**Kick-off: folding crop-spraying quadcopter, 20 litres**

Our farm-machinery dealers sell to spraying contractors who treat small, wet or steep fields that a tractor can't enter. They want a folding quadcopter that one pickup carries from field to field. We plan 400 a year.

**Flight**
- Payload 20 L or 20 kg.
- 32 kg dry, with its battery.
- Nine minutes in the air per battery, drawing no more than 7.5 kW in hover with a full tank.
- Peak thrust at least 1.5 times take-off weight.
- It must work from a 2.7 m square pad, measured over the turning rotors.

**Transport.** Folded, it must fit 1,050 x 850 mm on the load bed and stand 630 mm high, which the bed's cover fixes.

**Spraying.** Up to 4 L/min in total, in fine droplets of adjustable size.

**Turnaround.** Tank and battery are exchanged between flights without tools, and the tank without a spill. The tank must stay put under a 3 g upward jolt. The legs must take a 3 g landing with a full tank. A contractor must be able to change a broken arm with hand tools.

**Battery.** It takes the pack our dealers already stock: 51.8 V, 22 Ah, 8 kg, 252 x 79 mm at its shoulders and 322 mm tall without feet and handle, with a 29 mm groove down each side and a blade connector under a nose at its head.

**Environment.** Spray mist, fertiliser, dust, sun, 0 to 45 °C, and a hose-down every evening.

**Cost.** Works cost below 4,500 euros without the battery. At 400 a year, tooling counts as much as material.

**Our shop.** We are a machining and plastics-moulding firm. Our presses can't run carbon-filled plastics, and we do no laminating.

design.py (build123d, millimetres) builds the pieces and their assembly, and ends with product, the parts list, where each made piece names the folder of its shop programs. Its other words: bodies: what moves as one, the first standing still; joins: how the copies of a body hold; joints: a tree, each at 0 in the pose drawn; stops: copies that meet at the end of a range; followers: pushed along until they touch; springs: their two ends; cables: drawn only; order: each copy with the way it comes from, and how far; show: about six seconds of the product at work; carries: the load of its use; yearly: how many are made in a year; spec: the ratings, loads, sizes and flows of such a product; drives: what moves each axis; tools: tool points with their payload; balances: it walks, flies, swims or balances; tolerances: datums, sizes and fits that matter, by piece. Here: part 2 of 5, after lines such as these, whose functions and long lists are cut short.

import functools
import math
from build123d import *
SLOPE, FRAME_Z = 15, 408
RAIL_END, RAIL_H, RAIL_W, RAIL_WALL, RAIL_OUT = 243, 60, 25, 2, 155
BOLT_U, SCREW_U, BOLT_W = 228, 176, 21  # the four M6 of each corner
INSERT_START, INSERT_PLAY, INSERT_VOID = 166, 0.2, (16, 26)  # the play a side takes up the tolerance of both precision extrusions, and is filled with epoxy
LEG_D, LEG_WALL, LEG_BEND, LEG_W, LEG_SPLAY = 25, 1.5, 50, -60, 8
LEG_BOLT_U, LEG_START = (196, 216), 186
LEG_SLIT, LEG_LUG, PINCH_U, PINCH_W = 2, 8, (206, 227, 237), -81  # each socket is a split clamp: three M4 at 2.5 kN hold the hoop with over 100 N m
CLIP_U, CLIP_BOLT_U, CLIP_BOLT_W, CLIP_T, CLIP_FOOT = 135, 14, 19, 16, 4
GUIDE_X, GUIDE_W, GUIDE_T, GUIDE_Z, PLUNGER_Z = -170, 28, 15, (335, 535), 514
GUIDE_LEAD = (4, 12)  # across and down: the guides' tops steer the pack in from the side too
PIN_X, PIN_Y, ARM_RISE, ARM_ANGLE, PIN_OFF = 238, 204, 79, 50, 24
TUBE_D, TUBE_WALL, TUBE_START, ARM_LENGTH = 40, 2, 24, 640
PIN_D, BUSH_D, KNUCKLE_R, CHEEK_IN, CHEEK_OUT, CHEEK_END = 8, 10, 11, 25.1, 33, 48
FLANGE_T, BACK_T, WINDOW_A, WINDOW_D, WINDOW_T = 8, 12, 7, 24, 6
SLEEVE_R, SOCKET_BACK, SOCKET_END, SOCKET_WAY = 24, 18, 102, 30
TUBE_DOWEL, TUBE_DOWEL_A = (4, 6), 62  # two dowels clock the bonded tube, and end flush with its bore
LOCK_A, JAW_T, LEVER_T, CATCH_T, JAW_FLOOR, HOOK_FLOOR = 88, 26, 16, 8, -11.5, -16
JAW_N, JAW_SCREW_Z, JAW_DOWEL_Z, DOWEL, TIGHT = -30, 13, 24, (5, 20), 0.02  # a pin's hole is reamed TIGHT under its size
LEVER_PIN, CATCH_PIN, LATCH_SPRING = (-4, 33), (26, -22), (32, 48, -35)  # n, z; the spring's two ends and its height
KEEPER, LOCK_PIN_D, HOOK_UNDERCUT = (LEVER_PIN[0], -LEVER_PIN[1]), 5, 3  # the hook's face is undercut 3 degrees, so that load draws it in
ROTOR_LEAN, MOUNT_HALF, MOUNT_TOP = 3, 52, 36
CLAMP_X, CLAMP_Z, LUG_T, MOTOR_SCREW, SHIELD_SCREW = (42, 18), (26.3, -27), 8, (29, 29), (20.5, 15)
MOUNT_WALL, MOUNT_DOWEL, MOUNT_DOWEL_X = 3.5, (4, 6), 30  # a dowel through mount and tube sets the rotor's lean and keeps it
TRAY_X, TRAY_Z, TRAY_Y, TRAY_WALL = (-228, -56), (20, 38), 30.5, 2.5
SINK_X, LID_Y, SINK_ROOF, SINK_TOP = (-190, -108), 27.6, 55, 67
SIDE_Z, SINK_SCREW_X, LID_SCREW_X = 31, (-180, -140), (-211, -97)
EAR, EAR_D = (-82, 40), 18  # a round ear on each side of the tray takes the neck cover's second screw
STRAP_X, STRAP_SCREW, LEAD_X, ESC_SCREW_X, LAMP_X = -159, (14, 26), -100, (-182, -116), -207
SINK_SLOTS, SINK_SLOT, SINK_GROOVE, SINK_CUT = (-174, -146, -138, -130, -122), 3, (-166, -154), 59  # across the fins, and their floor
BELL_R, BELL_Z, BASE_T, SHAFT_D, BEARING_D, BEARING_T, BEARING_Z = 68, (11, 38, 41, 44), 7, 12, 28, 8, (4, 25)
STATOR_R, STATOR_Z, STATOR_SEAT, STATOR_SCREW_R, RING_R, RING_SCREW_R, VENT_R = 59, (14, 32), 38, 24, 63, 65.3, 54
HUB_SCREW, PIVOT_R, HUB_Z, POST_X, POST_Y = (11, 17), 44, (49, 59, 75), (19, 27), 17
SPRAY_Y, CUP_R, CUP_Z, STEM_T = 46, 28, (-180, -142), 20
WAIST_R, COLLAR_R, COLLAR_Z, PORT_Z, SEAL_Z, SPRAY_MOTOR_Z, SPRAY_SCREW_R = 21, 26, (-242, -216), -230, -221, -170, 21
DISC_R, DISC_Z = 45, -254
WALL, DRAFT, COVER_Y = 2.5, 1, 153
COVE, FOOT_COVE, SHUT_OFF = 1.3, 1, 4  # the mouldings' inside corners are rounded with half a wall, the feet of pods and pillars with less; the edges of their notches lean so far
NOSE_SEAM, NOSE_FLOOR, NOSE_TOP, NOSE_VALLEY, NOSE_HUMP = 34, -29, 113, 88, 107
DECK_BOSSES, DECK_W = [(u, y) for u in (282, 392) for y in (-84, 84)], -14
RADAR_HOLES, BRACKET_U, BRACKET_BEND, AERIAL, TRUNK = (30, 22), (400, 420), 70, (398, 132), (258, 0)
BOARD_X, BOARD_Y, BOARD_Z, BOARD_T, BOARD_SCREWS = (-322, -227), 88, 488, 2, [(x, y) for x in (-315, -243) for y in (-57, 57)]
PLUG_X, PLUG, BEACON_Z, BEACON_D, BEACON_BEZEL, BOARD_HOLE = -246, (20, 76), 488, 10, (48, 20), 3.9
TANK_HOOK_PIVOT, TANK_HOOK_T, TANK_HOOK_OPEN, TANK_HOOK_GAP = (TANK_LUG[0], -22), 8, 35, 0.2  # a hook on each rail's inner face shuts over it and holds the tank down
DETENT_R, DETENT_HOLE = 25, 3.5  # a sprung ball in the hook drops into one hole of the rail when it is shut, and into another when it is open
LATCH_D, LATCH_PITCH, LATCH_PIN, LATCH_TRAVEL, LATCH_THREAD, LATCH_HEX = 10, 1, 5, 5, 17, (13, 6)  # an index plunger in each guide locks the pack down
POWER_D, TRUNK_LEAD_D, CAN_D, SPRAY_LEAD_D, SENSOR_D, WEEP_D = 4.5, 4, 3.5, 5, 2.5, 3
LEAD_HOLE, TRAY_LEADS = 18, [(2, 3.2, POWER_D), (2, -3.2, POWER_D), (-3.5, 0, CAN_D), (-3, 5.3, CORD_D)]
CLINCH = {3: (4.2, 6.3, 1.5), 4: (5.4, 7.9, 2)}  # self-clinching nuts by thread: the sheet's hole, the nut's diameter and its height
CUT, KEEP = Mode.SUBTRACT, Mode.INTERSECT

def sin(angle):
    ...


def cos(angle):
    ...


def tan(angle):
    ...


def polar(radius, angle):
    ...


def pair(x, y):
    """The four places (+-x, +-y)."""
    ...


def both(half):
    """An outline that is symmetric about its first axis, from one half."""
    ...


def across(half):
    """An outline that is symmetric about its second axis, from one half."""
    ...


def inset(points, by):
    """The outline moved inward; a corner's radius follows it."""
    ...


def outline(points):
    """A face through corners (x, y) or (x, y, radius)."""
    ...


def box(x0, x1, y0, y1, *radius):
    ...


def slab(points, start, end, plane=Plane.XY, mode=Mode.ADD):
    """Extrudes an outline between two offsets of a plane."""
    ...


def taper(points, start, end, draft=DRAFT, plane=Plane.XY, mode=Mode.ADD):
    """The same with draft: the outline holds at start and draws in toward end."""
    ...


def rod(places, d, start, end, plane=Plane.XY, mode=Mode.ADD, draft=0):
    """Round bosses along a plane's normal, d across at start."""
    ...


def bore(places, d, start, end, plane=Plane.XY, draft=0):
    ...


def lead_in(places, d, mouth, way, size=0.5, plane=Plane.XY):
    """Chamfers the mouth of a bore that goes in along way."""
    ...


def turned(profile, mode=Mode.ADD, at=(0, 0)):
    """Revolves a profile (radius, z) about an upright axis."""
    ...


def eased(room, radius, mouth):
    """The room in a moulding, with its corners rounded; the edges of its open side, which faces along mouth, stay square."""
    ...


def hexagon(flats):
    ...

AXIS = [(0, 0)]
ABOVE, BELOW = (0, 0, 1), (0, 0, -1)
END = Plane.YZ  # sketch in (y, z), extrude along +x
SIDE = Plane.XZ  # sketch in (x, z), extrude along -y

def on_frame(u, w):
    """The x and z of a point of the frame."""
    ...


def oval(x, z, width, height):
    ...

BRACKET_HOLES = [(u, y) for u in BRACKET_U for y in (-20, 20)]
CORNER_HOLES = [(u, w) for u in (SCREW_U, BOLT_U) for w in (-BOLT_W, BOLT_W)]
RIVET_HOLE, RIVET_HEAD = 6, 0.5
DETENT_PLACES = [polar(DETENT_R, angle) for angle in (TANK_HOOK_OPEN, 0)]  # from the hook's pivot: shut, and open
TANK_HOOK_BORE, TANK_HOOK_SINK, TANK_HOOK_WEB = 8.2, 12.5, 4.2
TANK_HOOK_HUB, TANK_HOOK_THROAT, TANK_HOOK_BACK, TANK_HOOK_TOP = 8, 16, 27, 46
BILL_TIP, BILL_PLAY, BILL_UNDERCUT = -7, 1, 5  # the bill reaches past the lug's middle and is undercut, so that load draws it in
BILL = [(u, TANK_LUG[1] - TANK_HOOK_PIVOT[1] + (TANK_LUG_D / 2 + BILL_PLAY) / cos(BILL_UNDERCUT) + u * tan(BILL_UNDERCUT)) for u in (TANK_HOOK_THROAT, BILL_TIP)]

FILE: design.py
ROCKER_W, ROCKER_T, ROCKER_REACH = -RAIL_H / 2 - TANK_HOOK_PIVOT[1], 6, 6  # its top, its thickness, and how far it reaches under the rail
DETENT_BODY, DETENT_COLLAR, DETENT_BALL, DETENT_STROKE = (6, 7), (6.5, 1), 5, 1.6
DETENT_SINK = DETENT_COLLAR[0] + 0.1
DETENT_OUT = TANK_HOOK_GAP + (DETENT_BALL - math.sqrt(DETENT_BALL ** 2 - DETENT_HOLE ** 2)) / 2  # the ball, as it sits in a hole


def rocker_edge(w):
    """The front end, ridge and rear end of a line that lies along the rail: its front half with the hook shut, its rear half with the hook open."""
    ridge, (u, drop) = -w * tan(TANK_HOOK_OPEN / 2), polar(TANK_HOOK_BACK, TANK_HOOK_OPEN)
    return (TANK_HOOK_BACK, w), (ridge, w), (-w * sin(TANK_HOOK_OPEN) - u, w * cos(TANK_HOOK_OPEN) - drop)


ROCKER_FRONT, ROCKER_RIDGE, ROCKER_REAR = rocker_edge(ROCKER_W)
ROCKER_FACE = [(*corner, radius) for corner, radius in zip(rocker_edge(ROCKER_W - ROCKER_T), (3, 12, 3))]
ROCKER = [ROCKER_REAR, ROCKER_RIDGE, ROCKER_FRONT, *ROCKER_FACE]
TANK_HOOK = [ROCKER_REAR, (-TANK_HOOK_HUB, ROCKER_W, 12), (-TANK_HOOK_HUB, TANK_HOOK_HUB, TANK_HOOK_HUB), (TANK_HOOK_THROAT, TANK_HOOK_HUB, 14), (*BILL[0], 14), (*BILL[1], 2),
             (BILL_TIP, TANK_HOOK_TOP, 4), (TANK_HOOK_BACK, TANK_HOOK_TOP, 22), *ROCKER_FACE]


def tank_hook(side):
    """Drawn shut, about its pivot; y = 0 is its back, and side is 1 where +y is outboard.
    A thumb presses the rocker's rear arm up to open it and its front arm to shut it; each arm stops on the rail's underside."""
    with BuildPart() as hook:
        slab(TANK_HOOK, 0, side * TANK_HOOK_T, SIDE)
        slab(ROCKER, 0, -side * ROCKER_REACH, SIDE)
        bore(AXIS, TANK_HOOK_BORE, 0, side * TANK_HOOK_T, SIDE)
        bore(AXIS, TANK_HOOK_SINK, side * TANK_HOOK_WEB, side * TANK_HOOK_T, SIDE)
        bore(DETENT_PLACES[:1], DETENT_BODY[0] - TIGHT, 0, side * TANK_HOOK_T, SIDE)
        bore(DETENT_PLACES[:1], DETENT_SINK, 0, side * DETENT_COLLAR[1], SIDE)
    return hook.part


def make_tank_hook_left():
    return tank_hook(1)


def make_tank_hook_right():
    return tank_hook(-1)


LEG_BOLT_W, LEG_BOLT_SINK, LEG_SOCKET_LOW, LEG_SEAT = LEG_W - 17, 9.5, PINCH_W - 5, LEG_D + 0.2
LEG_SOCKET = across([(12.5, -RAIL_H / 2, 1), (12.5, -45, 4), (16.5, -52, 6), (16.5, -68, 6), (LEG_LUG, -76, 2), (LEG_LUG, LEG_SOCKET_LOW, 1)])
LEG_SOCKET_VOIDS = [box(k * 4.5, k * 10, -43, -33, 2) for k in (-1, 1)]


def make_leg_socket():
    """Clamps the hoop's end; the two bolts that hang it on the rail pass through the tube as well."""
    bolts, screws = [(u, 0) for u in LEG_BOLT_U], [(u, PINCH_W) for u in PINCH_U]
    with BuildPart() as socket:
        slab(LEG_SOCKET, LEG_START, RAIL_END, END)
        for void in LEG_SOCKET_VOIDS:
            slab(void, LEG_START, RAIL_END, END, CUT)
        bore([(0, LEG_W)], LEG_SEAT, LEG_START, RAIL_END, END)
        lead_in([(0, LEG_W)], LEG_SEAT, RAIL_END, -1, 1, END)
        slab(box(-LEG_SLIT / 2, LEG_SLIT / 2, LEG_SOCKET_LOW, LEG_W), LEG_START, RAIL_END, END, CUT)
        bore(bolts, 5.5, LEG_SOCKET_LOW, -RAIL_H / 2)
        bore(bolts, LEG_BOLT_SINK, LEG_SOCKET_LOW, LEG_BOLT_W)
        bore(screws, 4.5, 0, -LEG_LUG, SIDE)
        bore(screws, 4, 0, LEG_LUG, SIDE)
    return socket.part


CLIP_SEAT = (PIN_Y + PIN_OFF - RAIL_OUT, (ARM_RISE - CLIP_U * sin(SLOPE)) / cos(SLOPE))  # the folded tube, from the rail's face and middle
CLIP_JAW = [(0, 31), (21, 28.5), (23, 25), (11, 19.7), (1, 23.4), (-10, 21.8, 12), (-19.7, 10), (-19.7, 5), (-36, 4, 3.5)]  # about the seat; the tube lies aslant in it and spreads the lips to pass
CLIP_CORE, CLIP_SINK = [(0, 28.4), (12, 26.8), (11, 24.8), (1, 25.9), (-11, 24.6), (-24, 10), (-40, 8)], 8


def clip_moulding():
    """x out from the rail, y along w, z along the rail."""
    x, y = CLIP_SEAT
    jaw, core = ([(x + a, y + b, *radius) for a, b, *radius in both(half)] for half in (CLIP_JAW, CLIP_CORE))
    with BuildPart() as clip:
        for way in (-1, 1):
            taper([(1, 2), (1, 29), (28, y + 26), (42, y + 32), *jaw, (36, y - 33)], 0, way * CLIP_T / 2)
            loft([Pos(0, 0, z) * outline(box(0 + lean, CLIP_FOOT - lean, -6 + lean, 29.5 - lean)) for z, lean in ((0, 0), (way * 21, 0.19))], ruled=True)
            taper([(4.2, 6), (4.2, 28), (29.5, y + 22), (43, y + 28.5), *core, (36, y - 29.5)], way * CLIP_T / 2, way * 1.8, mode=CUT)
    return clip.part


def make_stow_clip():
    with BuildPart() as clip:
        add(clip_moulding())
        holes = [(CLIP_BOLT_W, z) for z in (-CLIP_BOLT_U, CLIP_BOLT_U)]
        bore(holes, 4.5, -1, CLIP_FOOT + 1, END)
        bore(holes, CLIP_SINK, 0, 2, END, 45)  # takes the rivet nuts' heads
    return clip.part


GUIDE_HOLES, GUIDE_SINK = [on_frame(-SCREW_U, w) for w in (-BOLT_W, BOLT_W)], 13.6


def battery_guide(side):
    top, (across_lead, down) = GUIDE_Z[1], GUIDE_LEAD
    with BuildPart() as guide:
        slab([(0, GUIDE_Z[0]), (0, top), (-side * (GUIDE_T - across_lead), top), (-side * GUIDE_T, top - down), (-side * GUIDE_T, GUIDE_Z[0])], GUIDE_X - GUIDE_W / 2, GUIDE_X + GUIDE_W / 2, END)
        slab([(GUIDE_X + k * x, top + z) for k, x, z in ((-1, 14, -8), (-1, 10, 0), (1, 10, 0), (1, 14, -8), (1, 20, -8), (1, 20, 5), (-1, 20, 5), (-1, 20, -8))], -GUIDE_T, GUIDE_T, SIDE, CUT)  # lead-in
        bore(GUIDE_HOLES, 6.6, -GUIDE_T, GUIDE_T, SIDE)
        bore(GUIDE_HOLES, GUIDE_SINK, side * GUIDE_T, side * (GUIDE_T - 3.6), SIDE, 45)
        bore([(GUIDE_X, PLUNGER_Z)], LATCH_D, -GUIDE_T, GUIDE_T, SIDE)
    return guide.part


def make_guide_left():
    return battery_guide(1)


def make_guide_right():
    return battery_guide(-1)


DECK = (272, 402, -94, 94, 8)
DECK_T = 2
MODULES = {"Flight controller": (330, 0, 72, 46, 18), "Power module": (318, 58, 54, 38, 15), "Bus hub": (318, -58, 62, 38, 14), "Receiver": (385, 0, 26, 56, 13)}  # u, y, length, width, height


def module_screws(name):
    u, y, length, width, _ = MODULES[name]
    return [(u + k * (length / 2 + 4), y) if length > width else (u, y + k * (width / 2 + 4)) for k in (-1, 1)]


SCREWED_MODULES = [name for name in MODULES if name != "Flight controller"]
DECK_NUTS = [place for name in SCREWED_MODULES for place in module_screws(name)]


def make_deck():
    with BuildPart() as deck:
        slab(box(*DECK), 0, DECK_T)
        bore(DECK_BOSSES, 3.4, 0, DECK_T)
        bore(DECK_NUTS, CLINCH[3][0], 0, DECK_T)
    return deck.part


BRACKET_T, BRACKET_Y, BRACKET_KNEE, BRACKET_LEG, BRACKET_BACK, RADAR_DROP = 2, 36, 432, 70, 390, 39
BRACKET_TAIL = 20  # the height radar's leg: it looks 5 degrees ahead in hover, and about as far behind when spraying
RADAR_FACE = Plane((BRACKET_KNEE, 0, NOSE_FLOOR), (cos(BRACKET_BEND), 0, -sin(BRACKET_BEND)), (sin(BRACKET_BEND), 0, cos(BRACKET_BEND)))
HEIGHT_FACE = Plane((BRACKET_BACK, 0, NOSE_FLOOR), (-cos(BRACKET_TAIL), 0, -sin(BRACKET_TAIL)), (-sin(BRACKET_TAIL), 0, cos(BRACKET_TAIL)))
RADAR_NUTS = [(RADAR_DROP + a, y) for a, y in pair(RADAR_HOLES[1], RADAR_HOLES[0])]


def make_radar_bracket():
    t, legs = BRACKET_T, []
    for face, bend, way in ((RADAR_FACE, BRACKET_BEND, 1), (HEIGHT_FACE, BRACKET_TAIL, -1)):
        tips = [face.from_local_coords((BRACKET_LEG, 0, z)) for z in (0, -t)]
        legs += [(face.origin.X, NOSE_FLOOR, 2 * t), *[(tip.X, tip.Z) for tip in tips], (face.origin.X - way * t * tan(bend / 2), NOSE_FLOOR - t, t)][::way]
    with BuildPart() as bracket:
        slab(legs, -BRACKET_Y, BRACKET_Y, SIDE)
        bore(BRACKET_HOLES, 3.4, NOSE_FLOOR - t, NOSE_FLOOR)
        for face in (RADAR_FACE, HEIGHT_FACE):
            bore(RADAR_NUTS, CLINCH[3][0], -t, 0, face)
    return bracket.part


POWER_PLUGS = [(x, j * 78) for x in (-283, -307) for j in (1, -1)]  # front arms, rear arms
BUS_X, BUS_STEP, LAMP_PADS, FUSE_X = -306, 14, (-317, -33), -290
BUS_PLUGS = {name: (BUS_X, (n - 3) * BUS_STEP) for n, name in enumerate(("right atomizer", "right controller", "payload trunk", "battery data", "flight trunk", "left controller", "left atomizer"))}
POWER_PIN, BLADE_PIN = (5.5, 5.5), (20, (3, 18))  # from the plug's middle, and the hole
BUS_PIN, LAMP_PIN, FUSE_PIN = (2.1, 1.4), ((-1.75, 1.75), 1.1), (9.3, (2, 6))  # a 4.2 and a 3.5 mm pitch; ATO blades
FUSES = {name: [(FUSE_X, y + BUS_PIN[0] + n * math.copysign(FUSE_PIN[0], y)) for n in (0, 1)] for name, (_, y) in BUS_PLUGS.items() if name.endswith(("atomizer", "trunk"))}  # the fused blade, the live one
MOTOR_FUSES, MOTOR_FUSE_PIN = [(x, y) for x in (-280, -266) for y in (30, -30)], (15, 5)  # one for each arm; its terminals, from its middle, and their holes


def make_power_board():
    with BuildPart() as board:
        slab(box(*BOARD_X, -BOARD_Y, BOARD_Y), 0, BOARD_T)
        bore(BOARD_SCREWS, BOARD_HOLE, 0, BOARD_T)
        bore([(x + k * POWER_PIN[0], y) for x, y in POWER_PLUGS for k in (-1, 1)], POWER_PIN[1], 0, BOARD_T)
        bore([(x + a, y + b) for x, y in BUS_PLUGS.values() for a, b in pair(BUS_PIN[0], BUS_PIN[0])], BUS_PIN[1], 0, BOARD_T)
        bore([(LAMP_PADS[0], k * LAMP_PADS[1] + pin) for k in (-1, 1) for pin in LAMP_PIN[0]], LAMP_PIN[1], 0, BOARD_T)  # the status lamp's and the stop button's
        bore([(x, y + k * MOTOR_FUSE_PIN[0]) for x, y in MOTOR_FUSES for k in (-1, 1)], MOTOR_FUSE_PIN[1], 0, BOARD_T)
        for blades in FUSES.values():
            for place in blades:
                slab(oval(*place, *FUSE_PIN[1]), 0, BOARD_T, mode=CUT)
        for k in (-1, 1):
            slab(oval(PLUG_X, k * BLADE_PIN[0], *BLADE_PIN[1]), 0, BOARD_T, mode=CUT)
    return board.part


# ---------------------------------------------------------------- folds
BACK_N = -PIN_OFF - SLEEVE_R  # the open stop
JAW_A, JAW_TAP, JAW_SLOT = LOCK_A - JAW_T / 2, 14, LEVER_T + 0.3
ROOT_FACE = RAIL_OUT - PIN_Y


def in_root(a, n):
    """A point of the arm's plan in the root block, whose origin is the hinge pin."""
    return a * cos(ARM_ANGLE) - n * sin(ARM_ANGLE), a * sin(ARM_ANGLE) + n * cos(ARM_ANGLE)


def root_point(u, w):
    x, z = on_frame(u, w)
    return x - PIN_X, z - FRAME_Z + ARM_RISE


ROOT_HOLES = [root_point(u, w) for u, w in CORNER_HOLES]
ROOT_HEEL = in_root((ROOT_FACE - (BACK_N - BACK_T) * cos(ARM_ANGLE)) / sin(ARM_ANGLE), BACK_N - BACK_T)
ROOT_PLAN = [(-85, ROOT_FACE), ROOT_HEEL, in_root(JAW_A, BACK_N - BACK_T), in_root(JAW_A, BACK_N), in_root(CHEEK_END, BACK_N), (*in_root(CHEEK_END, 8), 8), (*in_root(-8, 16), 16),
             (-42, ROOT_FACE + FLANGE_T, 22), (-85, ROOT_FACE + FLANGE_T)]
ROOT_SIDE = [(*root_point(INSERT_START - 1, 30), 5), (*root_point(RAIL_END - 3, 30), 5), (8, CHEEK_OUT, 8.5), (110, CHEEK_OUT), (110, -CHEEK_OUT), (-36, -CHEEK_OUT, 10), (*root_point(INSERT_START - 1, -30), 5)]
ROOT_RELIEF, RELIEF_T = [root_point(u, w) for u, w in box(150, 290, -90, -44)], 4.5
ROOT_POCKET = box(-100, 2, -CHEEK_IN, CHEEK_IN, 8.5)
ROOT_FORK = box(-21, 120, -CHEEK_IN, CHEEK_IN, 8.5)
LOOM_CHANNEL = box(-7, 46, -14, 14, 8.5)  # keeps the stop's face away from the loom
ARM_END = Plane((0, 0, 0), (*in_root(0, 1), 0), (*in_root(1, 0), 0))  # sketch in (n, z), extrude along a
ARM_SIDE = Plane((0, 0, 0), (*in_root(1, 0), 0), (*in_root(0, -1), 0))  # sketch in (a, z), extrude along -n
JAW_TAPS, JAW_DOWELS = ([(JAW_N - PIN_OFF, k * z) for k in (-1, 1)] for z in (JAW_SCREW_Z, JAW_DOWEL_Z))


def make_root_left():
    seat = -ROOT_FACE - FLANGE_T
    with BuildPart() as root:
        slab(ROOT_PLAN, -CHEEK_OUT, 70)
        slab(ROOT_SIDE, -60, 60, SIDE, KEEP)
        slab(box(-100, 110, CHEEK_OUT, 80), -60, seat, SIDE, CUT)  # only the flange rises above the cheeks
        slab(ROOT_POCKET, -60, seat, SIDE, CUT)
        slab(ROOT_FORK, -60, -BACK_N, ARM_SIDE, CUT)
        slab(LOOM_CHANNEL, -BACK_N, -BACK_N + BACK_T - WINDOW_T, ARM_SIDE, CUT)
        bore([(WINDOW_A, 0)], WINDOW_D, -BACK_N, -BACK_N + BACK_T + 5, ARM_SIDE)  # cable way
        bore(ROOT_HOLES, 6.6, seat, -ROOT_FACE, SIDE)
        slab(ROOT_RELIEF, -ROOT_FACE - RELIEF_T, -ROOT_FACE, SIDE, CUT)  # clears the leg's socket
        bore(AXIS, PIN_D, -CHEEK_OUT, CHEEK_OUT)
        lead_in(AXIS, PIN_D, CHEEK_OUT, -1)
        bore(JAW_TAPS, 5, JAW_A, JAW_A - JAW_TAP, ARM_END)
        bore(JAW_DOWELS, DOWEL[0] - TIGHT, JAW_A, JAW_A - JAW_TAP, ARM_END)  # the dowels take the rotor's lift from the jaw
    return root.part


def make_root_right():
    with BuildPart() as root:
        add(mirror(make_root_left(), Plane.XZ, mode=Mode.PRIVATE))
    return root.part


SOCKET_PLAN = [(-KNUCKLE_R, -KNUCKLE_R, KNUCKLE_R), (SOCKET_BACK, -KNUCKLE_R, 8.5), (SOCKET_BACK, BACK_N, 2), (SOCKET_END, BACK_N), (SOCKET_END, 0), (CHEEK_END - 5, 0, 10), (16, KNUCKLE_R, 20), (-KNUCKLE_R, KNUCKLE_R, KNUCKLE_R)]
SLEEVE_D, SOCKET_BORE = 2 * SLEEVE_R - 0.1, TUBE_D + 0.1
SOCKET_POCKETS, POCKET_N = [box(a, a + 11, k * 2, k * 20, 3.2) for a in (15, 29) for k in (-1, 1)], -1  # four in the web on the fold's side, and their floor


def make_socket():
    tube = [(-PIN_OFF, 0)]
    with BuildPart() as socket:
        slab(SOCKET_PLAN, -SLEEVE_R, SLEEVE_R)
        slab(box(-60, 10, -30, 30), CHEEK_END - 2, SOCKET_END, END, CUT)
        rod(tube, SLEEVE_D, CHEEK_END - 2, SOCKET_END, END)
        bore(tube, SOCKET_BORE, TUBE_START, SOCKET_END, END)
        bore(tube, SOCKET_WAY, SOCKET_BACK - 6, TUBE_START, END)
        bore(AXIS, BUSH_D, -SLEEVE_R, SLEEVE_R)
        bore([(TUBE_DOWEL_A, -PIN_OFF)], TUBE_DOWEL[0] - TIGHT, -SLEEVE_R, SLEEVE_R)
        for pocket in SOCKET_POCKETS:
            slab(pocket, -KNUCKLE_R - 1, -POCKET_N, SIDE, CUT)
        lead_in(tube, SOCKET_BORE, SOCKET_END, -1, 1, END)
        for way in (-1, 1):
            lead_in(AXIS, BUSH_D, way * SLEEVE_R, -way)
    return socket.part


PIN_SHANK, PIN_THREAD = 2 * CHEEK_OUT - 0.2, 11
PIN_PROFILE = [(0, 3), (6.5, 3), (7, 2.5), (7, 0), (3.98, 0), (3.98, 0.5 - PIN_SHANK), (3.5, -PIN_SHANK), (2.3, -PIN_SHANK), (2.3, -PIN_SHANK - 1.8), (3, -PIN_SHANK - 1.8),
               (3, 0.7 - PIN_SHANK - PIN_THREAD), (2.3, -PIN_SHANK - PIN_THREAD), (0, -PIN_SHANK - PIN_THREAD)]


def make_hinge_pin():
    with BuildPart() as pin:
        turned(PIN_PROFILE)
    return pin.part


def make_lock_jaw():
    """The cradle in which the open arm lies. x toward the fold, y up, z along the arm."""
    with BuildPart() as jaw:
        slab(both([(2, 40, 6), (-20, 40, 8), (-36, 27, 8)]), -JAW_T / 2, JAW_T / 2)
        slab(box(-SLEEVE_R, 40, -SLEEVE_R, SLEEVE_R, SLEEVE_R), -JAW_T / 2, JAW_T / 2, mode=CUT)
        slab(box(JAW_FLOOR, 10, -50, 50), -JAW_SLOT / 2, JAW_SLOT / 2, mode=CUT)
        slab(box(HOOK_FLOOR, 10, -50, 0), -JAW_SLOT / 2, JAW_SLOT / 2, mode=CUT)
        bore([LEVER_PIN, KEEPER], LOCK_PIN_D - TIGHT, -JAW_T, JAW_T)
        bore([(JAW_N, k * JAW_SCREW_Z) for k in (-1, 1)], 5.5, -JAW_T, JAW_T)
        bore([(JAW_N, k * JAW_DOWEL_Z) for k in (-1, 1)], DOWEL[0] + 0.05, -JAW_T, JAW_T)
    return jaw.part


LEVER_SLOT = (37, -11)  # floor and upper end of the catch's slot
LEVER_SLOT_PLAN = box(-60, LEVER_SLOT[1], -CATCH_T / 2 - 0.15, CATCH_T / 2 + 0.15, 3.1)
ADJUSTER = (8, 12)  # a set screw in the lever, turned in until the latched lever holds the socket on its stop, metal to metal
FRICTION_SEAT = (10.2, 0.55)  # a spring washer lies in each side of the lever's eye: with 0.1 N m they keep it where it is put
SPRING_D, SPRING_WIRE, SPRING_FREE, SPRING_SEAT = 6, 0.9, 20, 6.4


def make_lever():
    with BuildPart() as lever:
        slab([(-10.5, 39, 6), (2, 39), (22, 35, 22), (38, 15, 30), (38, -8, 14), (58, -32, 4), (53, -42, 2), (46, -42, 1), (46, -27, 3.5), (36, -22, 3.5), (29, -29.5, 5), (18, -26, 5), (17, -12), (8, 18), (1, 26.5, 3.5), (-10.5, 26.5, 6)],
             -LEVER_T / 2, LEVER_T / 2)
        bore(AXIS, 2 * SLEEVE_R + 0.6, -LEVER_T, LEVER_T)
        bore(AXIS, ADJUSTER[0], 0, 45, END)
        slab(LEVER_SLOT_PLAN, 0, LEVER_SLOT[0], END, CUT)
        bore([LEVER_PIN], LOCK_PIN_D + 0.05, -LEVER_T, LEVER_T)
        for way in (-1, 1):
            bore([LEVER_PIN], FRICTION_SEAT[0], way * LEVER_T / 2, way * (LEVER_T / 2 - FRICTION_SEAT[1]))
        bore([CATCH_PIN], 4 - TIGHT, -LEVER_T, LEVER_T)
        bore([(LATCH_SPRING[2], 0)], SPRING_SEAT, 44, LATCH_SPRING[1], END)
    return lever.part


def make_catch():
    """Its ramp rides over the keeper pin and its hook snaps in behind it, past centre. It lets go when the lever is pressed home and the catch pinched toward its tail.
    Its heel stops on the floor of the lever's slot."""
    normal = math.degrees(math.atan2(KEEPER[1] - CATCH_PIN[1], KEEPER[0] - CATCH_PIN[0])) - HOOK_UNDERCUT
    seat, along = Vector(KEEPER) + Vector(polar(LOCK_PIN_D / 2, normal)), Vector(polar(1, normal - 90))
    tip, root = seat + along * 3.5, seat - along * 2.9
    with BuildPart() as catch:
        slab([(LEVER_SLOT[0], -15), (34, -22, 2.1), (34, -43, 2.1), (39, -51, 1), (36, -53, 1), (28, -43, 2.1), (28, -33, 3), (4, -42, 6), (-11, -42, 2), (-14.5, -37.5, 1), (tip.X, tip.Y, 0.6), (root.X, root.Y, 2.1),
              (0, -35.8, 2.1), (6, -30, 6), (20, -21, 6), (24, -15, 3)], -CATCH_T / 2, CATCH_T / 2)
        bore([CATCH_PIN], 4.05, -CATCH_T, CATCH_T)
        bore([(LATCH_SPRING[2], 0)], SPRING_SEAT, LATCH_SPRING[0], 35, END)
    return catch.part

def make_latch_spring():
    with BuildPart() as spring:
        rod(AXIS, SPRING_D, 0, LATCH_SPRING[1] - LATCH_SPRING[0])
        bore(AXIS, SPRING_D - 2 * SPRING_WIRE, 0, LATCH_SPRING[1] - LATCH_SPRING[0])
    return spring.part


# ---------------------------------------------------------------- motor mounts and controllers
CLAMP_CLEAR = [(CLAMP_X[0], CLAMP_Z[0]), (-CLAMP_X[1], CLAMP_Z[0]), (-CLAMP_X[0], CLAMP_Z[1]), (CLAMP_X[1], CLAMP_Z[1])]
CLAMP_TAPS = [(-x, z) for x, z in CLAMP_CLEAR]
MOUNT_FLANGE, MOUNT_LOW, STEM_BOLT_Z, SHIELD_TAP = 31, -35, -29, 9


def mount_section():
    with BuildSketch() as section:
        Circle(TUBE_D / 2 + MOUNT_WALL)
        add(outline([(0, 0), (LUG_T, 0), (LUG_T, MOUNT_FLANGE, 0.5), (34, MOUNT_FLANGE, 1), (34, MOUNT_TOP, 1), (0, MOUNT_TOP)]))
        add(outline([(0, 0), (LUG_T, 0), (LUG_T, MOUNT_LOW, 1), (0, MOUNT_LOW)]))
        with Locations(SHIELD_SCREW):
            Circle(4.5)
        Circle(TUBE_D / 2, mode=CUT)
        add(outline([(0, 50), (0, 0), (0.5, 0), (0.5, -50), (-40, -50), (-40, 50)]), mode=CUT)  # the lower lugs stand apart, so that the screws squeeze the tube
    return section.face()


def make_mount_half():
    with BuildPart() as half:
        slab(mount_section(), -MOUNT_HALF, MOUNT_HALF, END)
        bore(CLAMP_CLEAR, 4.5, -LUG_T - 1, 1, SIDE)
        bore(CLAMP_TAPS, 4, -LUG_T - 1, 1, SIDE)
        bore([(0, STEM_BOLT_Z)], 5.2, -LUG_T - 1, 1, SIDE)
        bore([(MOUNT_DOWEL_X, 0)], MOUNT_DOWEL[0] - TIGHT, -TUBE_D, 0, SIDE)
        bore([(k * MOTOR_SCREW[0], MOTOR_SCREW[1]) for k in (-1, 1)], 4.5, MOUNT_FLANGE, MOUNT_TOP)
        for way in (-1, 1):
            bore([SHIELD_SCREW], 3, way * MOUNT_HALF, way * (MOUNT_HALF - SHIELD_TAP), END)
    return half.part


SHIELD_T, SHIELD_SEAT = 2.2, 9
SHIELD_PLAN = across([(22, 35), (29, 28), (27, -12), (19, -26), (5, -40)])


def shield_bodies(wall):
    """Its dish and its spine. y up, z out along the arm from the tube's end."""
    with BuildPart() as dish:
        taper(inset(SHIELD_PLAN, wall), -0.1 * wall, 16, 4)
        slab(inset(across([(35, -10), (35, 5), (6, 16)]), wall), -60, 60, SIDE, KEEP)  # the flanks fall away from the spine
    with BuildPart() as spine:
        taper(inset(across([(9.5, 14), (7.8, -54.5)]), wall), -0.1 * wall, 18 - wall, 2)
    return [dish.part, spine.part]


@functools.cache
def shield_skin(wall):
    with BuildPart() as skin:
        add(shield_bodies(wall))
    return skin.part


SHIELD_BOSSES = [SHIELD_SCREW, (-SHIELD_SCREW[0], SHIELD_SCREW[1])]


def shield_mouth():
    """The hose leaves the shield here."""
    with BuildPart(mode=Mode.PRIVATE) as mouth:
        taper(box(-4.7, 4.7, -58, -48), -0.1, 15, 0.6)
    return mouth.part


def shield_sinks():
    with BuildPart(mode=Mode.PRIVATE) as sinks:
        rod(SHIELD_BOSSES, 6.2, SHIELD_SEAT, 16, draft=-DRAFT)
    return sinks.part.solids()


def make_shield():
    with BuildPart() as shield:
        add(shield_skin(0))
        for room in shield_bodies(SHIELD_T):
            add(eased(room, SHIELD_T / 2, BELOW), mode=CUT)
        with BuildPart():
            rod(SHIELD_BOSSES, 8, 0, 16, draft=-DRAFT)
            add(shield_skin(0), mode=KEEP)
        bore(SHIELD_BOSSES, 3.4, 0, SHIELD_SEAT, draft=0.5)
        add([shield_mouth(), *shield_sinks()], mode=CUT)
    return shield.part


STRAP_BOSSES = [(STRAP_X + x, y) for x, y in pair(*STRAP_SCREW)]
STRAP_EAR, STRAP_BOSS_LOW = (2, 4.5), 5


TRAY_PLAN, LID_FLOOR = box(*TRAY_X, -TRAY_Y, TRAY_Y, 5), TRAY_Z[0] + TRAY_WALL
LID_SCREWS = {True: [(LID_SCREW_X[0], SIDE_Z)], False: [(LID_SCREW_X[1], SIDE_Z), EAR]}  # the lamp cover's, the neck cover's
FOOT_CHAMFER = 1.3  # on heat sink and hoods, to clear the tray's rounded corner
TRAY_HOLES = [*[(x, SIDE_Z) for x in SINK_SCREW_X], *LID_SCREWS[True], *LID_SCREWS[False]]
TRAY_DRAINS = [(x, y) for x in (-196, -64) for y in (-20, 20)]  # controller and lamp are potted: the hoods keep off knocks, and water runs through


def tray_room():
    with BuildPart(mode=Mode.PRIVATE) as room:
        taper(inset(TRAY_PLAN, TRAY_WALL), TRAY_Z[1], LID_FLOOR)
    return eased(room.part, COVE, ABOVE)


def tray_notch():
    """The motor's leads pass the end wall here."""
    with BuildPart(mode=Mode.PRIVATE) as notch:
        taper(box(TRAY_X[1] - 6, TRAY_X[1] + 3, -8, 8), TRAY_Z[1], LID_FLOOR + 1.5, SHUT_OFF)
    return notch.part


def tray_ears():
    (x, z), rim = EAR, TRAY_Z[1]
    with BuildPart(mode=Mode.PRIVATE) as ears:
        for k in (-1, 1):
            taper(box(x - EAR_D, x + EAR_D, k * (TRAY_Y - TRAY_WALL), k * TRAY_Y), rim, z + EAR_D)
        slab([(x - EAR_D / 2 - 0.5, rim), (x + EAR_D / 2 + 0.5, rim), (x + EAR_D / 2, z + EAR_D / 2, 8), (x - EAR_D / 2, z + EAR_D / 2, 8)], -40, 40, SIDE, KEEP)
    return ears.part.solids()


def tray_moulding():
    floor = LID_FLOOR
    with BuildPart() as tray:
        taper(TRAY_PLAN, TRAY_Z[1], TRAY_Z[0])
        for x in (TRAY_X[0] + 12, STRAP_X - STRAP_SCREW[0], STRAP_X + STRAP_SCREW[0], TRAY_X[1] - 12):  # saddles
            taper(box(x - 1.1, x + 1.1, -STRAP_SCREW[1], STRAP_SCREW[1]), TRAY_Z[0] + 1, 8)
        bore(AXIS, TUBE_D, *TRAY_X, END)
        rod(STRAP_BOSSES, 7.6, TRAY_Z[0] + 1, STRAP_BOSS_LOW, draft=DRAFT)
        bore(STRAP_BOSSES, 2.5, STRAP_BOSS_LOW, TRAY_Z[0], draft=0.5)
        add([tray_room(), tray_notch()], mode=CUT)
        add(tray_ears())
        for k in (-1, 1):  # a land behind each ear takes up the wall's draft
            slab(box(EAR[0] - 3, EAR[0] + 3, k * (LID_Y + 0.1), k * (TRAY_Y - 1)), floor - 1, EAR[1] + 4)
        rod([(LAMP_X, 0)], 7, floor + 9, floor - 1, draft=-DRAFT)
        bore([(LAMP_X, 0)], 2.5, floor + 9, floor, draft=0.5)
        bore([(LEAD_X, 0)], LEAD_HOLE, TRAY_Z[0], floor)
        bore(TRAY_DRAINS, WEEP_D, TRAY_Z[0], floor)
    return tray.part


def make_tray():
    with BuildPart() as tray:
        add(tray_moulding())
        for way in (-1, 1):
            bore(TRAY_HOLES, 3.4, way * 20, way * 40, SIDE)
    return tray.part


def strap_section():
    with BuildSketch() as section:
        add(outline([(-30.5, STRAP_EAR[1]), (-30.5, STRAP_EAR[0]), (-22, STRAP_EAR[0], 0.5), (-22, -22, 22), (22, -22, 22), (22, STRAP_EAR[0], 0.5), (30.5, STRAP_EAR[0]), (30.5, STRAP_EAR[1]),
                     (20, STRAP_EAR[1], 0.5), (20, -20, 20), (-20, -20, 20), (-20, STRAP_EAR[1], 0.5)]))
    return section.face()


STRAP_HALF = 20


def make_strap():
    with BuildPart() as strap:
        slab(strap_section(), -STRAP_HALF, STRAP_HALF, END)
        bore(pair(*STRAP_SCREW), 3.4, *STRAP_EAR)
    return strap.part


SINK_FINS = [p for y in (25.6, 18.6, 11.6) for p in ((y + 1, SINK_TOP - y / 8), (y - 1, SINK_TOP - y / 8), (y - 1.3, SINK_ROOF + 3), (y - 5.7, SINK_ROOF + 3))]
SINK_SECTION = across([(LID_Y - 3.5, SINK_ROOF), (LID_Y - 3.5, LID_FLOOR), (LID_Y - FOOT_CHAMFER, LID_FLOOR), (LID_Y, LID_FLOOR + FOOT_CHAMFER), (LID_Y, SINK_ROOF + 3), *SINK_FINS, (4.6, SINK_TOP), (2.8, SINK_TOP), (2.6, SINK_ROOF + 9)])
SINK_CUTS = [SINK_GROOVE, *[(x - SINK_SLOT / 2, x + SINK_SLOT / 2) for x in SINK_SLOTS]]
SINK_TAP = 5.5


def make_heat_sink():
    with BuildPart() as sink:
        slab(SINK_SECTION, *SINK_X, END)
        bore([(x, SIDE_Z) for x in SINK_SCREW_X], 3, -40, 40, SIDE)
        bore([(x, 0) for x in ESC_SCREW_X], 3, SINK_ROOF, SINK_ROOF + SINK_TAP)
        for span in SINK_CUTS:
            slab(box(*span, -LID_Y - 1, LID_Y + 1), SINK_CUT, SINK_TOP, mode=CUT)
    return sink.part


LID_WALL, LID_RIB = 3, 2.8
LAMP_SIDE = [(-240, 0), (-240, 44), (-215, 64, 8), (-170, 66), (-170, 0)]
NECK_SIDE = [(-120, 0), (-120, 64), (-105, 60), (-98, 53), (-60, 51), (-60, 0)]
LAMP_SPAN, NECK_SPAN = (TRAY_X[0] + TRAY_WALL + 0.5, SINK_X[0] - 0.2), (SINK_X[1] + 0.2, -71)
# The leads pass the hoods' end walls by notches: x, half width at the floor, top
LID_NOTCHES = {True: [(LAMP_SPAN[1], 11, 41)], False: [(NECK_SPAN[0], 21, 47), (NECK_SPAN[1], 8.5, 41)]}


@functools.cache
def lid_skin(lamp, wall):
    """The lamp cover and the neck cover are hoods that close against the heat sink's two ends."""
    (x0, x1), side = (LAMP_SPAN, LAMP_SIDE) if lamp else (NECK_SPAN, NECK_SIDE)
    plan = both([(x0, LID_Y, 6), (x1, LID_Y)] if lamp else [(x0, LID_Y), (x1, LID_Y, 6)])
    with BuildPart() as skin:
        taper(inset(plan, wall), LID_FLOOR - 0.1 * wall, 72, 0.6)
        slab(inset(side, wall), -40, 40, SIDE, KEEP)
        slab(inset(across([(40, 0), (40, 44), (16, 74)]), wall), -250, -50, END, KEEP)
    return skin.part


def lid_notches(lamp):
    with BuildPart(mode=Mode.PRIVATE) as notches:
        for x, half, top in LID_NOTCHES[lamp]:
            taper(box(x - 2 * LID_WALL, x + 2 * LID_WALL, -half, half), LID_FLOOR - 0.1, top, SHUT_OFF)
    return notches.part.solids()


def lid_moulding(lamp):
    with BuildPart() as piece:
        add(lid_skin(lamp, 0))
        chamfer(piece.faces().sort_by(Axis.Z)[0].edges(), FOOT_CHAMFER)
        add(eased(lid_skin(lamp, LID_WALL), LID_WALL / 2, BELOW), mode=CUT)
        with BuildPart():  # ribs give the screws their grip
            for screw, k in ((screw, k) for screw, _ in LID_SCREWS[lamp] for k in (-1, 1)):
                taper(box(screw - 3.4, screw + 3.4, k * (LID_Y - LID_WALL - LID_RIB - 0.4), k * (LID_Y - 1)), 70, LID_FLOOR, 0.6)
            add(lid_skin(lamp, LID_WALL / 2), mode=KEEP)
        add(lid_notches(lamp), mode=CUT)
    return piece.part


def lid(lamp):
    with BuildPart() as piece:
        add(lid_moulding(lamp))
        bore(LID_SCREWS[lamp], 2.4, -40, 40, SIDE)
    return piece.part


def make_lamp_cover():
    return lid(True)


def make_neck_cover():
    return lid(False)


# ---------------------------------------------------------------- motors: z = 0 on the mount
HUB_TOP = BEARING_Z[1] + BEARING_T
BASE_OUTSIDE = [(46, 0), (64, 5), (64, BASE_T), (28, BASE_T), (28, STATOR_Z[0]), (STATOR_SEAT / 2 - 0.02, STATOR_Z[0]), (STATOR_SEAT / 2 - 0.02, HUB_TOP - 0.5), (STATOR_SEAT / 2 - 0.5, HUB_TOP)]
SEAT_R = (BEARING_D + 0.02) / 2  # H7: the lower bearing is bonded in and takes the lift, the upper one slides on a wave washer
PRELOAD_OD, PRELOAD_ID, PRELOAD_T, PRELOAD_HIGH = 27.6, 23, 0.3, 1.4  # that washer at its working height
PRELOAD_Z = BEARING_Z[1] - PRELOAD_HIGH
BASE_BORE = [(14.5, HUB_TOP), (SEAT_R, HUB_TOP - 0.5), (SEAT_R, PRELOAD_Z), (12, PRELOAD_Z), (12, BEARING_Z[0] + BEARING_T), (SEAT_R, BEARING_Z[0] + BEARING_T), (SEAT_R, 0.5), (14.5, 0)]
STATOR_SCREWS = [polar(STATOR_SCREW_R, 120 * k) for k in range(3)]
VENTS, VENT_D = [polar(VENT_R, 90 * k) for k in range(4)], 14
RING_SCREWS = [polar(RING_SCREW_R, 45 * k) for k in range(8)]


def make_motor_base():
    with BuildPart() as base:
        turned(BASE_OUTSIDE + BASE_BORE)
        bore(pair(*MOTOR_SCREW), 4, 0, BASE_T)
        bore(STATOR_SCREWS, 3, 0, STATOR_Z[0])
        bore(VENTS, VENT_D, 0, BASE_T)
    return base.part


BELL_UNDER = [(6.5, HUB_TOP), (8.5, HUB_TOP), (8.5, BELL_Z[1] - 1), (RING_R - 0.03, BELL_Z[1] - 1), (RING_R - 0.03, BELL_Z[1]), (BELL_R, BELL_Z[1])]
BELL_OVER = [(BELL_R, BELL_Z[2] - 0.5), (BELL_R - 0.5, BELL_Z[2]), (62, BELL_Z[2]), (33, BELL_Z[3]), (6, BELL_Z[3])]


def make_bell_top():
    with BuildPart() as bell:
        turned([(6, HUB_TOP + 0.5), *BELL_UNDER, *BELL_OVER])
        bore(pair(*HUB_SCREW), 4, BELL_Z[1] - 1, BELL_Z[3])
        bore(RING_SCREWS, 2.7, BELL_Z[1], BELL_Z[2])
    return bell.part


CLIP_Z = BEARING_Z[0] - 1.1
JOURNAL_R, PRESS_R = (SHAFT_D + 0.01) / 2, (SHAFT_D + 0.03) / 2  # m5 in the bearings, s5 in the bell
SHAFT_PROFILE = [(0, BELL_Z[3] + 3), (7.4, BELL_Z[3] + 3), (7.95, BELL_Z[3] + 2.5), (7.95, BELL_Z[3]), (PRESS_R, BELL_Z[3]), (PRESS_R, HUB_TOP + 1), (JOURNAL_R, HUB_TOP + 0.5),
                 (JOURNAL_R, BEARING_Z[0]), (5.75, BEARING_Z[0]), (5.75, CLIP_Z), (JOURNAL_R, CLIP_Z), (JOURNAL_R, 1.3), (5.5, 0.8), (0, 0.8)]


def make_motor_shaft():  # its head pilots the propeller's hub
    with BuildPart() as shaft:
        turned(SHAFT_PROFILE)
    return shaft.part


# ---------------------------------------------------------------- atomizers: y toward the side on which they hang
CUP_IN, CUP_SCREW_Z = CUP_R - 2.6, CUP_Z[0] + 5
STEM_FORK, STEM_WEB = 12.5, 3
STEM_OUTLINE = [*across([(-STEM_FORK, -44), (-STEM_FORK, -22.5), (-LUG_T - 0.1, -22.5), (-LUG_T - 0.1, MOUNT_LOW, 1)]), (16, -70), (33, -143), (22, -152), (21, -176), (12, -172), (-9, -72)]
STEM_POCKET = [(-9.5, -38.5), (9.5, -38.5), (13, -70), (29.6, -142), (18.5, -151), (18, -170), (14.5, -169), (-6, -71.5), (-9.5, -44)]


def cup_room():
    with BuildPart(mode=Mode.PRIVATE) as room:
        turned([(0, CUP_Z[1] - 0.6), (CUP_IN - 0.8, CUP_Z[1] - 2.5, 2), (CUP_IN, CUP_Z[0]), (0, CUP_Z[0])], at=(0, SPRAY_Y))
    return room.part


def stem_moulding():
    with BuildPart() as stem:
        for way in (-1, 1):
            taper(STEM_OUTLINE, 0, way * STEM_T / 2, 0.6, END)
            with BuildPart(mode=Mode.PRIVATE) as pocket:
                taper(STEM_POCKET, way * STEM_T / 2, way * STEM_WEB / 2, DRAFT, END)
            add(eased(pocket.part, STEM_WEB / 2, (way, 0, 0)), mode=CUT)
        turned([(0, CUP_Z[1] + 2), (CUP_R - 1, CUP_Z[1], 4), (CUP_R, CUP_Z[0]), (0, CUP_Z[0])], at=(0, SPRAY_Y))
        add(cup_room(), mode=CUT)
    return stem.part


def make_stem():
    with BuildPart() as stem:
        add(stem_moulding())
        bore([(0, STEM_BOLT_Z)], 5.2, -15, 15, SIDE)
        bore([(SPRAY_Y, CUP_SCREW_Z)], 3.4, -40, 40, END)
    return stem.part


BODY_OUTSIDE = [(CUP_IN - 0.3, SPRAY_MOTOR_Z), (CUP_IN - 0.3, CUP_Z[0]), (WAIST_R, CUP_Z[0]), (WAIST_R, COLLAR_Z[1]), (COLLAR_R, COLLAR_Z[1]), (COLLAR_R, COLLAR_Z[0] + 4), (COLLAR_R - 4, COLLAR_Z[0])]
BODY_BORE = [(11, COLLAR_Z[0]), (11, SEAL_Z - 3), (4, SEAL_Z - 3), (4, SEAL_Z), (8, SEAL_Z), (8, SEAL_Z + 8), (16.1, SEAL_Z + 8), (16.1, SPRAY_MOTOR_Z)]
PORT_FLAT, PORT_D, BODY_TAP = COLLAR_R - 1.5, 9.73, 7
LEAD_NOTCH, BODY_WEEP = (14, -14, SPRAY_LEAD_D + 1, CUP_Z[0] - 12), (2.5, SEAL_Z + 9.5)  # the motor's lead goes up into the closed cup by a notch of either hand; what passes the seal drains away


def make_atomizer_body():
    """The liquid comes in at -y, rings the shaft and falls into the disc's well."""
    x, floor, width, end = LEAD_NOTCH
    with BuildPart() as body:
        turned(BODY_OUTSIDE + BODY_BORE)
        slab(box(-15, 15, -30, -PORT_FLAT), COLLAR_Z[0], COLLAR_Z[1], mode=CUT)
        bore([(0, PORT_Z)], PORT_D, 0, 30, SIDE)  # G1/8
        bore([(0, k * SPRAY_SCREW_R) for k in (-1, 1)], 3, SPRAY_MOTOR_Z, SPRAY_MOTOR_Z - BODY_TAP)
        bore([(0, BODY_WEEP[1])], BODY_WEEP[0], 0, -30, SIDE)
        for way in (-1, 1):
            slab(oval(way * x, SPRAY_MOTOR_Z, width, 2 * (SPRAY_MOTOR_Z - end)), -floor, CUP_R, SIDE, CUT)
            bore([(0, CUP_SCREW_Z)], 3, way * CUP_R, way * 15, END)
    return body.part


DISC_HUB, DISC_GAP, DISC_SCREWS = 7, 6, [polar(29, 120 * k + 60) for k in range(3)]
DISC_PROFILE = [(r, DISC_Z + z) for r, z in ((1.7, -3), (14, -3), (DISC_R, 0.5), (DISC_R, 2.5), (14, -0.5), (5.8, -0.5), (5.6, DISC_HUB), (3.03, DISC_HUB), (3.03, 0), (1.7, 0))]
DISC_COVER = [(13, 3.2), (25, 0), (33, 0), (DISC_R, -1.6), (DISC_R, 0.2), (33, 2), (25.3, 2), (13, 5.2)]


def make_disc():
    z = DISC_Z
    with BuildPart() as disc:
        turned(DISC_PROFILE)
        for k in range(24):  # vanes throw the film off the rim
            slab([(35, z + 0.5), (DISC_R - 0.5, z + 1.5), (DISC_R - 0.5, z + 4.3), (35, z + 4.3)], -0.6, 0.6, SIDE.rotated((0, 0, 15 * k)))
        rod(DISC_SCREWS, 5, z + DISC_GAP, z, draft=-DRAFT)
        bore(DISC_SCREWS, 1.7, z + DISC_GAP, z + 0.6)
        slab(box(2.53, 4, -3, 3), z, z + 3)  # bears on the shaft's flat
    return disc.part


def make_disc_cover():
    """z = 0 lies on the disc's three posts."""
    with BuildPart() as cover:
        turned(DISC_COVER)
        bore(DISC_SCREWS, 2.5, 0, 2)
    return cover.part


# ---------------------------------------------------------------- standard parts
PITCH = {2.5: 0.45, 3: 0.5, 4: 0.7, 5: 0.8, 6: 1, 8: 1.25}
KEY = {2.5: 2, 3: 2.5, 4: 3, 5: 4, 6: 5}


def shank(d, length):
    return [(d / 2, 0), (d / 2, 0.12 * d - length), (0.38 * d, -length), (0, -length)]


def make_cap_screw(d, length):
    head = {2.5: 4.5, 3: 5.5, 4: 7, 5: 8.5, 6: 10}[d] / 2
    with BuildPart() as screw:
        turned([(0, d), (0.9 * head, d), (head, 0.9 * d), (head, 0), *shank(d, length)])
        slab(hexagon(KEY[d]), 0.45 * d, d, mode=CUT)
    return screw.part


def make_button_screw(d, length):
    head, high = 0.95 * d, 0.55 * d
    with BuildPart() as screw:
        turned([(0, high), (0.42 * head, high), (0.9 * head, 0.4 * high), (head, 0.15 * high), (head, 0), *shank(d, length)])
        slab(hexagon(0.63 * d), 0.25 * high, high, mode=CUT)
    return screw.part


def make_sunk_screw(d, length):
    with BuildPart() as screw:
        turned([(0, 0), (1.12 * d, 0), (d / 2, -0.62 * d), *shank(d, length)[1:]])
        slab(hexagon(KEY[d - 1]), -0.42 * d, 0, mode=CUT)
    return screw.part


def make_tapping_screw(d, length):
    with BuildPart() as screw:
        turned([(0, 0.83 * d), (0.63 * d, 0.83 * d), (0.95 * d, 0.45 * d), (0.95 * d, 0), (d / 2, 0), (d / 2, 0.8 * d - length), (0.1 * d, -length), (0, -length)])
        for a, b in ((0.45 * d, 0.1 * d), (0.1 * d, 0.45 * d)):
            slab(box(-a, a, -b, b), 0.4 * d, d, mode=CUT)
    return screw.part


def make_lock_nut(d):
    flats, body, high = {4: (7, 3.2, 5), 5: (8, 4.7, 6.2), 6: (10, 5.2, 7)}[d]
    with BuildPart() as nut:
        slab(hexagon(flats), 0, body)
        rod(AXIS, 0.94 * flats, body, high, draft=15)
        bore(AXIS, d, 0, high)
    return nut.part


def make_ring(inside, outside, thick):
    """Washers and flat seals."""
    with BuildPart() as ring:
        rod(AXIS, outside, 0, thick)
        bore(AXIS, inside, 0, thick)
    return ring.part


def make_insert():
    with BuildPart() as insert:
        rod(AXIS, 6, -8, 0)
        bore(AXIS, 5, -8, 0)
    return insert.part


def make_dowel(d, length):
    with BuildPart() as pin:
        rod(AXIS, d, 0, length)
        chamfer(pin.edges().filter_by(GeomType.CIRCLE), 0.1 * d)
    return pin.part


def make_bush():  # sold a little oversize, and drawn as it is once pressed in
    with BuildPart() as bush:
        turned([(4.02, 1), (7.5, 1), (7.5, 0), (5, 0), (5, -8.2), (4.7, -9), (4.02, -9)])
    return bush.part


EXTERNAL_CIRCLIP_T = 1  # ring thickness
EXTERNAL_CIRCLIP_LUG = 3.3  # height of the lugs, across the ring
EXTERNAL_CIRCLIP_B = 1.8  # ring's width opposite the gap
EXTERNAL_CIRCLIP_HOLE = 1.7  # plier holes
EXTERNAL_CIRCLIP_WIDE = 3.4  # width of a lug, along the ring
EXTERNAL_CIRCLIP_GROOVE = 11.5  # groove diameter
EXTERNAL_CIRCLIP_GAP = 3.3  # gap between the lugs, fitted


def make_external_circlip_ring():
    inner = EXTERNAL_CIRCLIP_GROOVE / 2  # it sits on the groove's floor
    across = EXTERNAL_CIRCLIP_GAP / 2 + EXTERNAL_CIRCLIP_WIDE / 2  # from the middle to a plier hole
    with BuildPart() as ring:
        with BuildSketch() as flat:
            with Locations((0, 0.2 * EXTERNAL_CIRCLIP_B)):
                Circle(inner + 0.8 * EXTERNAL_CIRCLIP_B)  # off centre: the ring thins towards its lugs
            with Locations((-across, -0.6 * inner), (across, -0.6 * inner)):
                Rectangle(EXTERNAL_CIRCLIP_WIDE, inner + EXTERNAL_CIRCLIP_LUG, align=(Align.CENTER, Align.MAX))
            Circle(inner + EXTERNAL_CIRCLIP_LUG, mode=Mode.INTERSECT)
            Circle(inner, mode=Mode.SUBTRACT)
            Rectangle(EXTERNAL_CIRCLIP_GAP, inner + 2 * EXTERNAL_CIRCLIP_LUG, align=(Align.CENTER, Align.MAX), mode=Mode.SUBTRACT)
            fillet(flat.vertices(), 0.15 * EXTERNAL_CIRCLIP_B)
            down = math.sqrt((inner + EXTERNAL_CIRCLIP_LUG - EXTERNAL_CIRCLIP_HOLE) ** 2 - across**2)
            with Locations((-across, -down), (across, -down)):
                Circle(EXTERNAL_CIRCLIP_HOLE / 2, mode=Mode.SUBTRACT)  # for the pliers
        extrude(amount=EXTERNAL_CIRCLIP_T)
    return ring.part


BEARING_SPLIT, BALL_TRACK = 17.1, (10, 2.4)  # between the rings; the balls' circle and their radius


def make_bearing_outer():
    """With its seals, and its balls as one ring."""
    with BuildPart() as ring:
        rod(AXIS, BEARING_D, 0, BEARING_T)
        bore(AXIS, BEARING_SPLIT + 0.1, 0, BEARING_T)
        with Locations((0, 0, BEARING_T / 2)):
            Torus(*BALL_TRACK)
    return ring.part


def make_bearing_inner():
    with BuildPart() as ring:
        rod(AXIS, BEARING_SPLIT, 0, BEARING_T)
        bore(AXIS, SHAFT_D, 0, BEARING_T)
        with Locations((0, 0, BEARING_T / 2)):
            Torus(BALL_TRACK[0], BALL_TRACK[1] + 0.05, mode=CUT)
    return ring.part


def make_preload_washer():
    wave = (PRELOAD_HIGH - PRELOAD_T) / 2
    inner, outer = (Edge.make_spline([(*polar(d / 2, a), wave + wave * cos(3 * a)) for a in range(0, 360, 10)], periodic=True) for d in (PRELOAD_ID, PRELOAD_OD))
    with BuildPart() as washer:
        extrude(Face.make_surface_from_curves(inner, outer), amount=PRELOAD_T, dir=(0, 0, 1))
    return washer.part


def make_shoulder_screw(d, length):
    r, top = d / 2 - 0.015, length + 5.5
    with BuildPart() as screw:
        turned([(0, top), (6, top), (6.5, top - 0.5), (6.5, length), (r, length), (r, 0), (2.29, 0), (2.29, -2.6), (3, -2.6), (3, -10.4), (2.4, -11), (0, -11)])
        slab(hexagon(4), top - 3.3, top, mode=CUT)
    return screw.part


def make_latch_body():
    with BuildPart() as body:
        turned([(0, 0), (LATCH_D / 2, 0), (LATCH_D / 2, 0.6 - LATCH_THREAD), (LATCH_D / 2 - 0.6, -LATCH_THREAD), (0, -LATCH_THREAD)])
        slab(hexagon(LATCH_HEX[0]), 0, LATCH_HEX[1])
        bore(AXIS, LATCH_PIN + 0.06, -LATCH_THREAD, LATCH_HEX[1])
    return body.part


def make_latch_pin():
    """Sprung inward; drawn out and turned, it rests open. Its knob stands proud until the pack is home."""
    r, tip, low = LATCH_PIN / 2, -LATCH_THREAD - LATCH_TRAVEL, LATCH_HEX[1] + 0.3
    with BuildPart() as pin:
        turned([(0, tip), (r - 0.4, tip), (r, tip + 0.4), (r, low), (6.5, low), (6.5, low + 8, 6), (10.5, low + 12, 2), (10.5, low + 20, 5), (0, low + 20)])
    return pin.part


def make_detent_body():
    """Its nose lies on z = 0, and its rolled lip keeps the ball."""
    (d, length), (collar, high), room = DETENT_BODY, DETENT_COLLAR, DETENT_BALL / 2 + 0.05
    with BuildPart() as body:
        turned([(0, -length), (d / 2 - 0.4, -length), (d / 2, 0.4 - length), (d / 2, -high), (collar / 2, -high), (collar / 2, 0),
                (room - 0.1, 0), (room - 0.1, -0.3), (room, -0.3), (room, 0.6 - length), (0, 0.6 - length)])
    return body.part


def make_detent_ball():
    with BuildPart() as ball:
        Sphere(DETENT_BALL / 2)
    return ball.part


def make_rivet_nut():  # drawn as it is before its neck is folded behind the wall
    with BuildPart() as nut:
        turned([(2.35, RIVET_HEAD), (3.45, RIVET_HEAD), (3.45, 0), (2.95, 0), (2.95, -9.6), (2.55, -10), (2, -10), (2, -5.5), (2.35, -5.5)])
    return nut.part


def make_clinch_nut(d):
    hole, body, high = CLINCH[d]
    with BuildPart() as nut:
        turned([(d / 2, -0.9), (hole / 2, -0.9), (hole / 2, 0), (body / 2, 0), (body / 2, high), (d / 2, high)])
    return nut.part


def make_set_screw(d, length):
    with BuildPart() as screw:
        turned([(0, 0), (d / 2, 0), (d / 2, 0.075 * d - length), (0.425 * d, -length), (0, -length)])
        slab(hexagon(d / 2), -0.58 * d, 0, mode=CUT)
    return screw.part


def make_buffer():  # keeps the tank central between the rails
    with BuildPart() as buffer:
        turned([(0, -1.5), (4, -1.5), (4, 0), (5, 0), (4.2, -8, 0.6), (0, -8)])
    return buffer.part


def make_buffer_stud():
    with BuildPart() as stud:
        turned([(0, -1.5), (4, -1.5), (4, 0), (2, 0), (2, 9.6), (1.6, 10), (0, 10)])
    return stud.part


def make_entry(hole, wall, leads):
    """A closed grommet for a wall from z = 0 down, slit to take leads that have their plugs on."""
    r = hole / 2
    with BuildPart() as grommet:
        turned([(0, 1.5), (r + 1.5, 1.5), (r + 1.5, 0), (r, 0), (r, -wall), (r + 0.5, -wall), (r - 0.5, -wall - 1.2), (0, -wall - 1.2)])
        for *place, d in leads:
            bore([place], d, -wall - 2, 2)
    return grommet.part


# ---------------------------------------------------------------- bought units
def make_arm_tube():
    with BuildPart() as tube:
        rod(AXIS, TUBE_D, TUBE_START, ARM_LENGTH + MOUNT_HALF, END)
        bore(AXIS, TUBE_D - 2 * TUBE_WALL, TUBE_START, ARM_LENGTH + MOUNT_HALF, END)
        bore([(TUBE_DOWEL_A, 0)], TUBE_DOWEL[0] + 0.05, -TUBE_D, TUBE_D)
        bore([(ARM_LENGTH + LEAD_X, 0)], 20, 0, TUBE_D)  # the controller's leads come up here
        for hand in (-1, 1):  # the mount's dowel takes the hole of its arm's hand
            bore(AXIS, MOUNT_DOWEL[0] + 0.05, 0, TUBE_D, Plane((ARM_LENGTH + hand * MOUNT_DOWEL_X, 0, 0), z_dir=(0, hand * cos(ROTOR_LEAN), -sin(ROTOR_LEAN))))
    return tube.part


TEETH, POLES = 36, 42
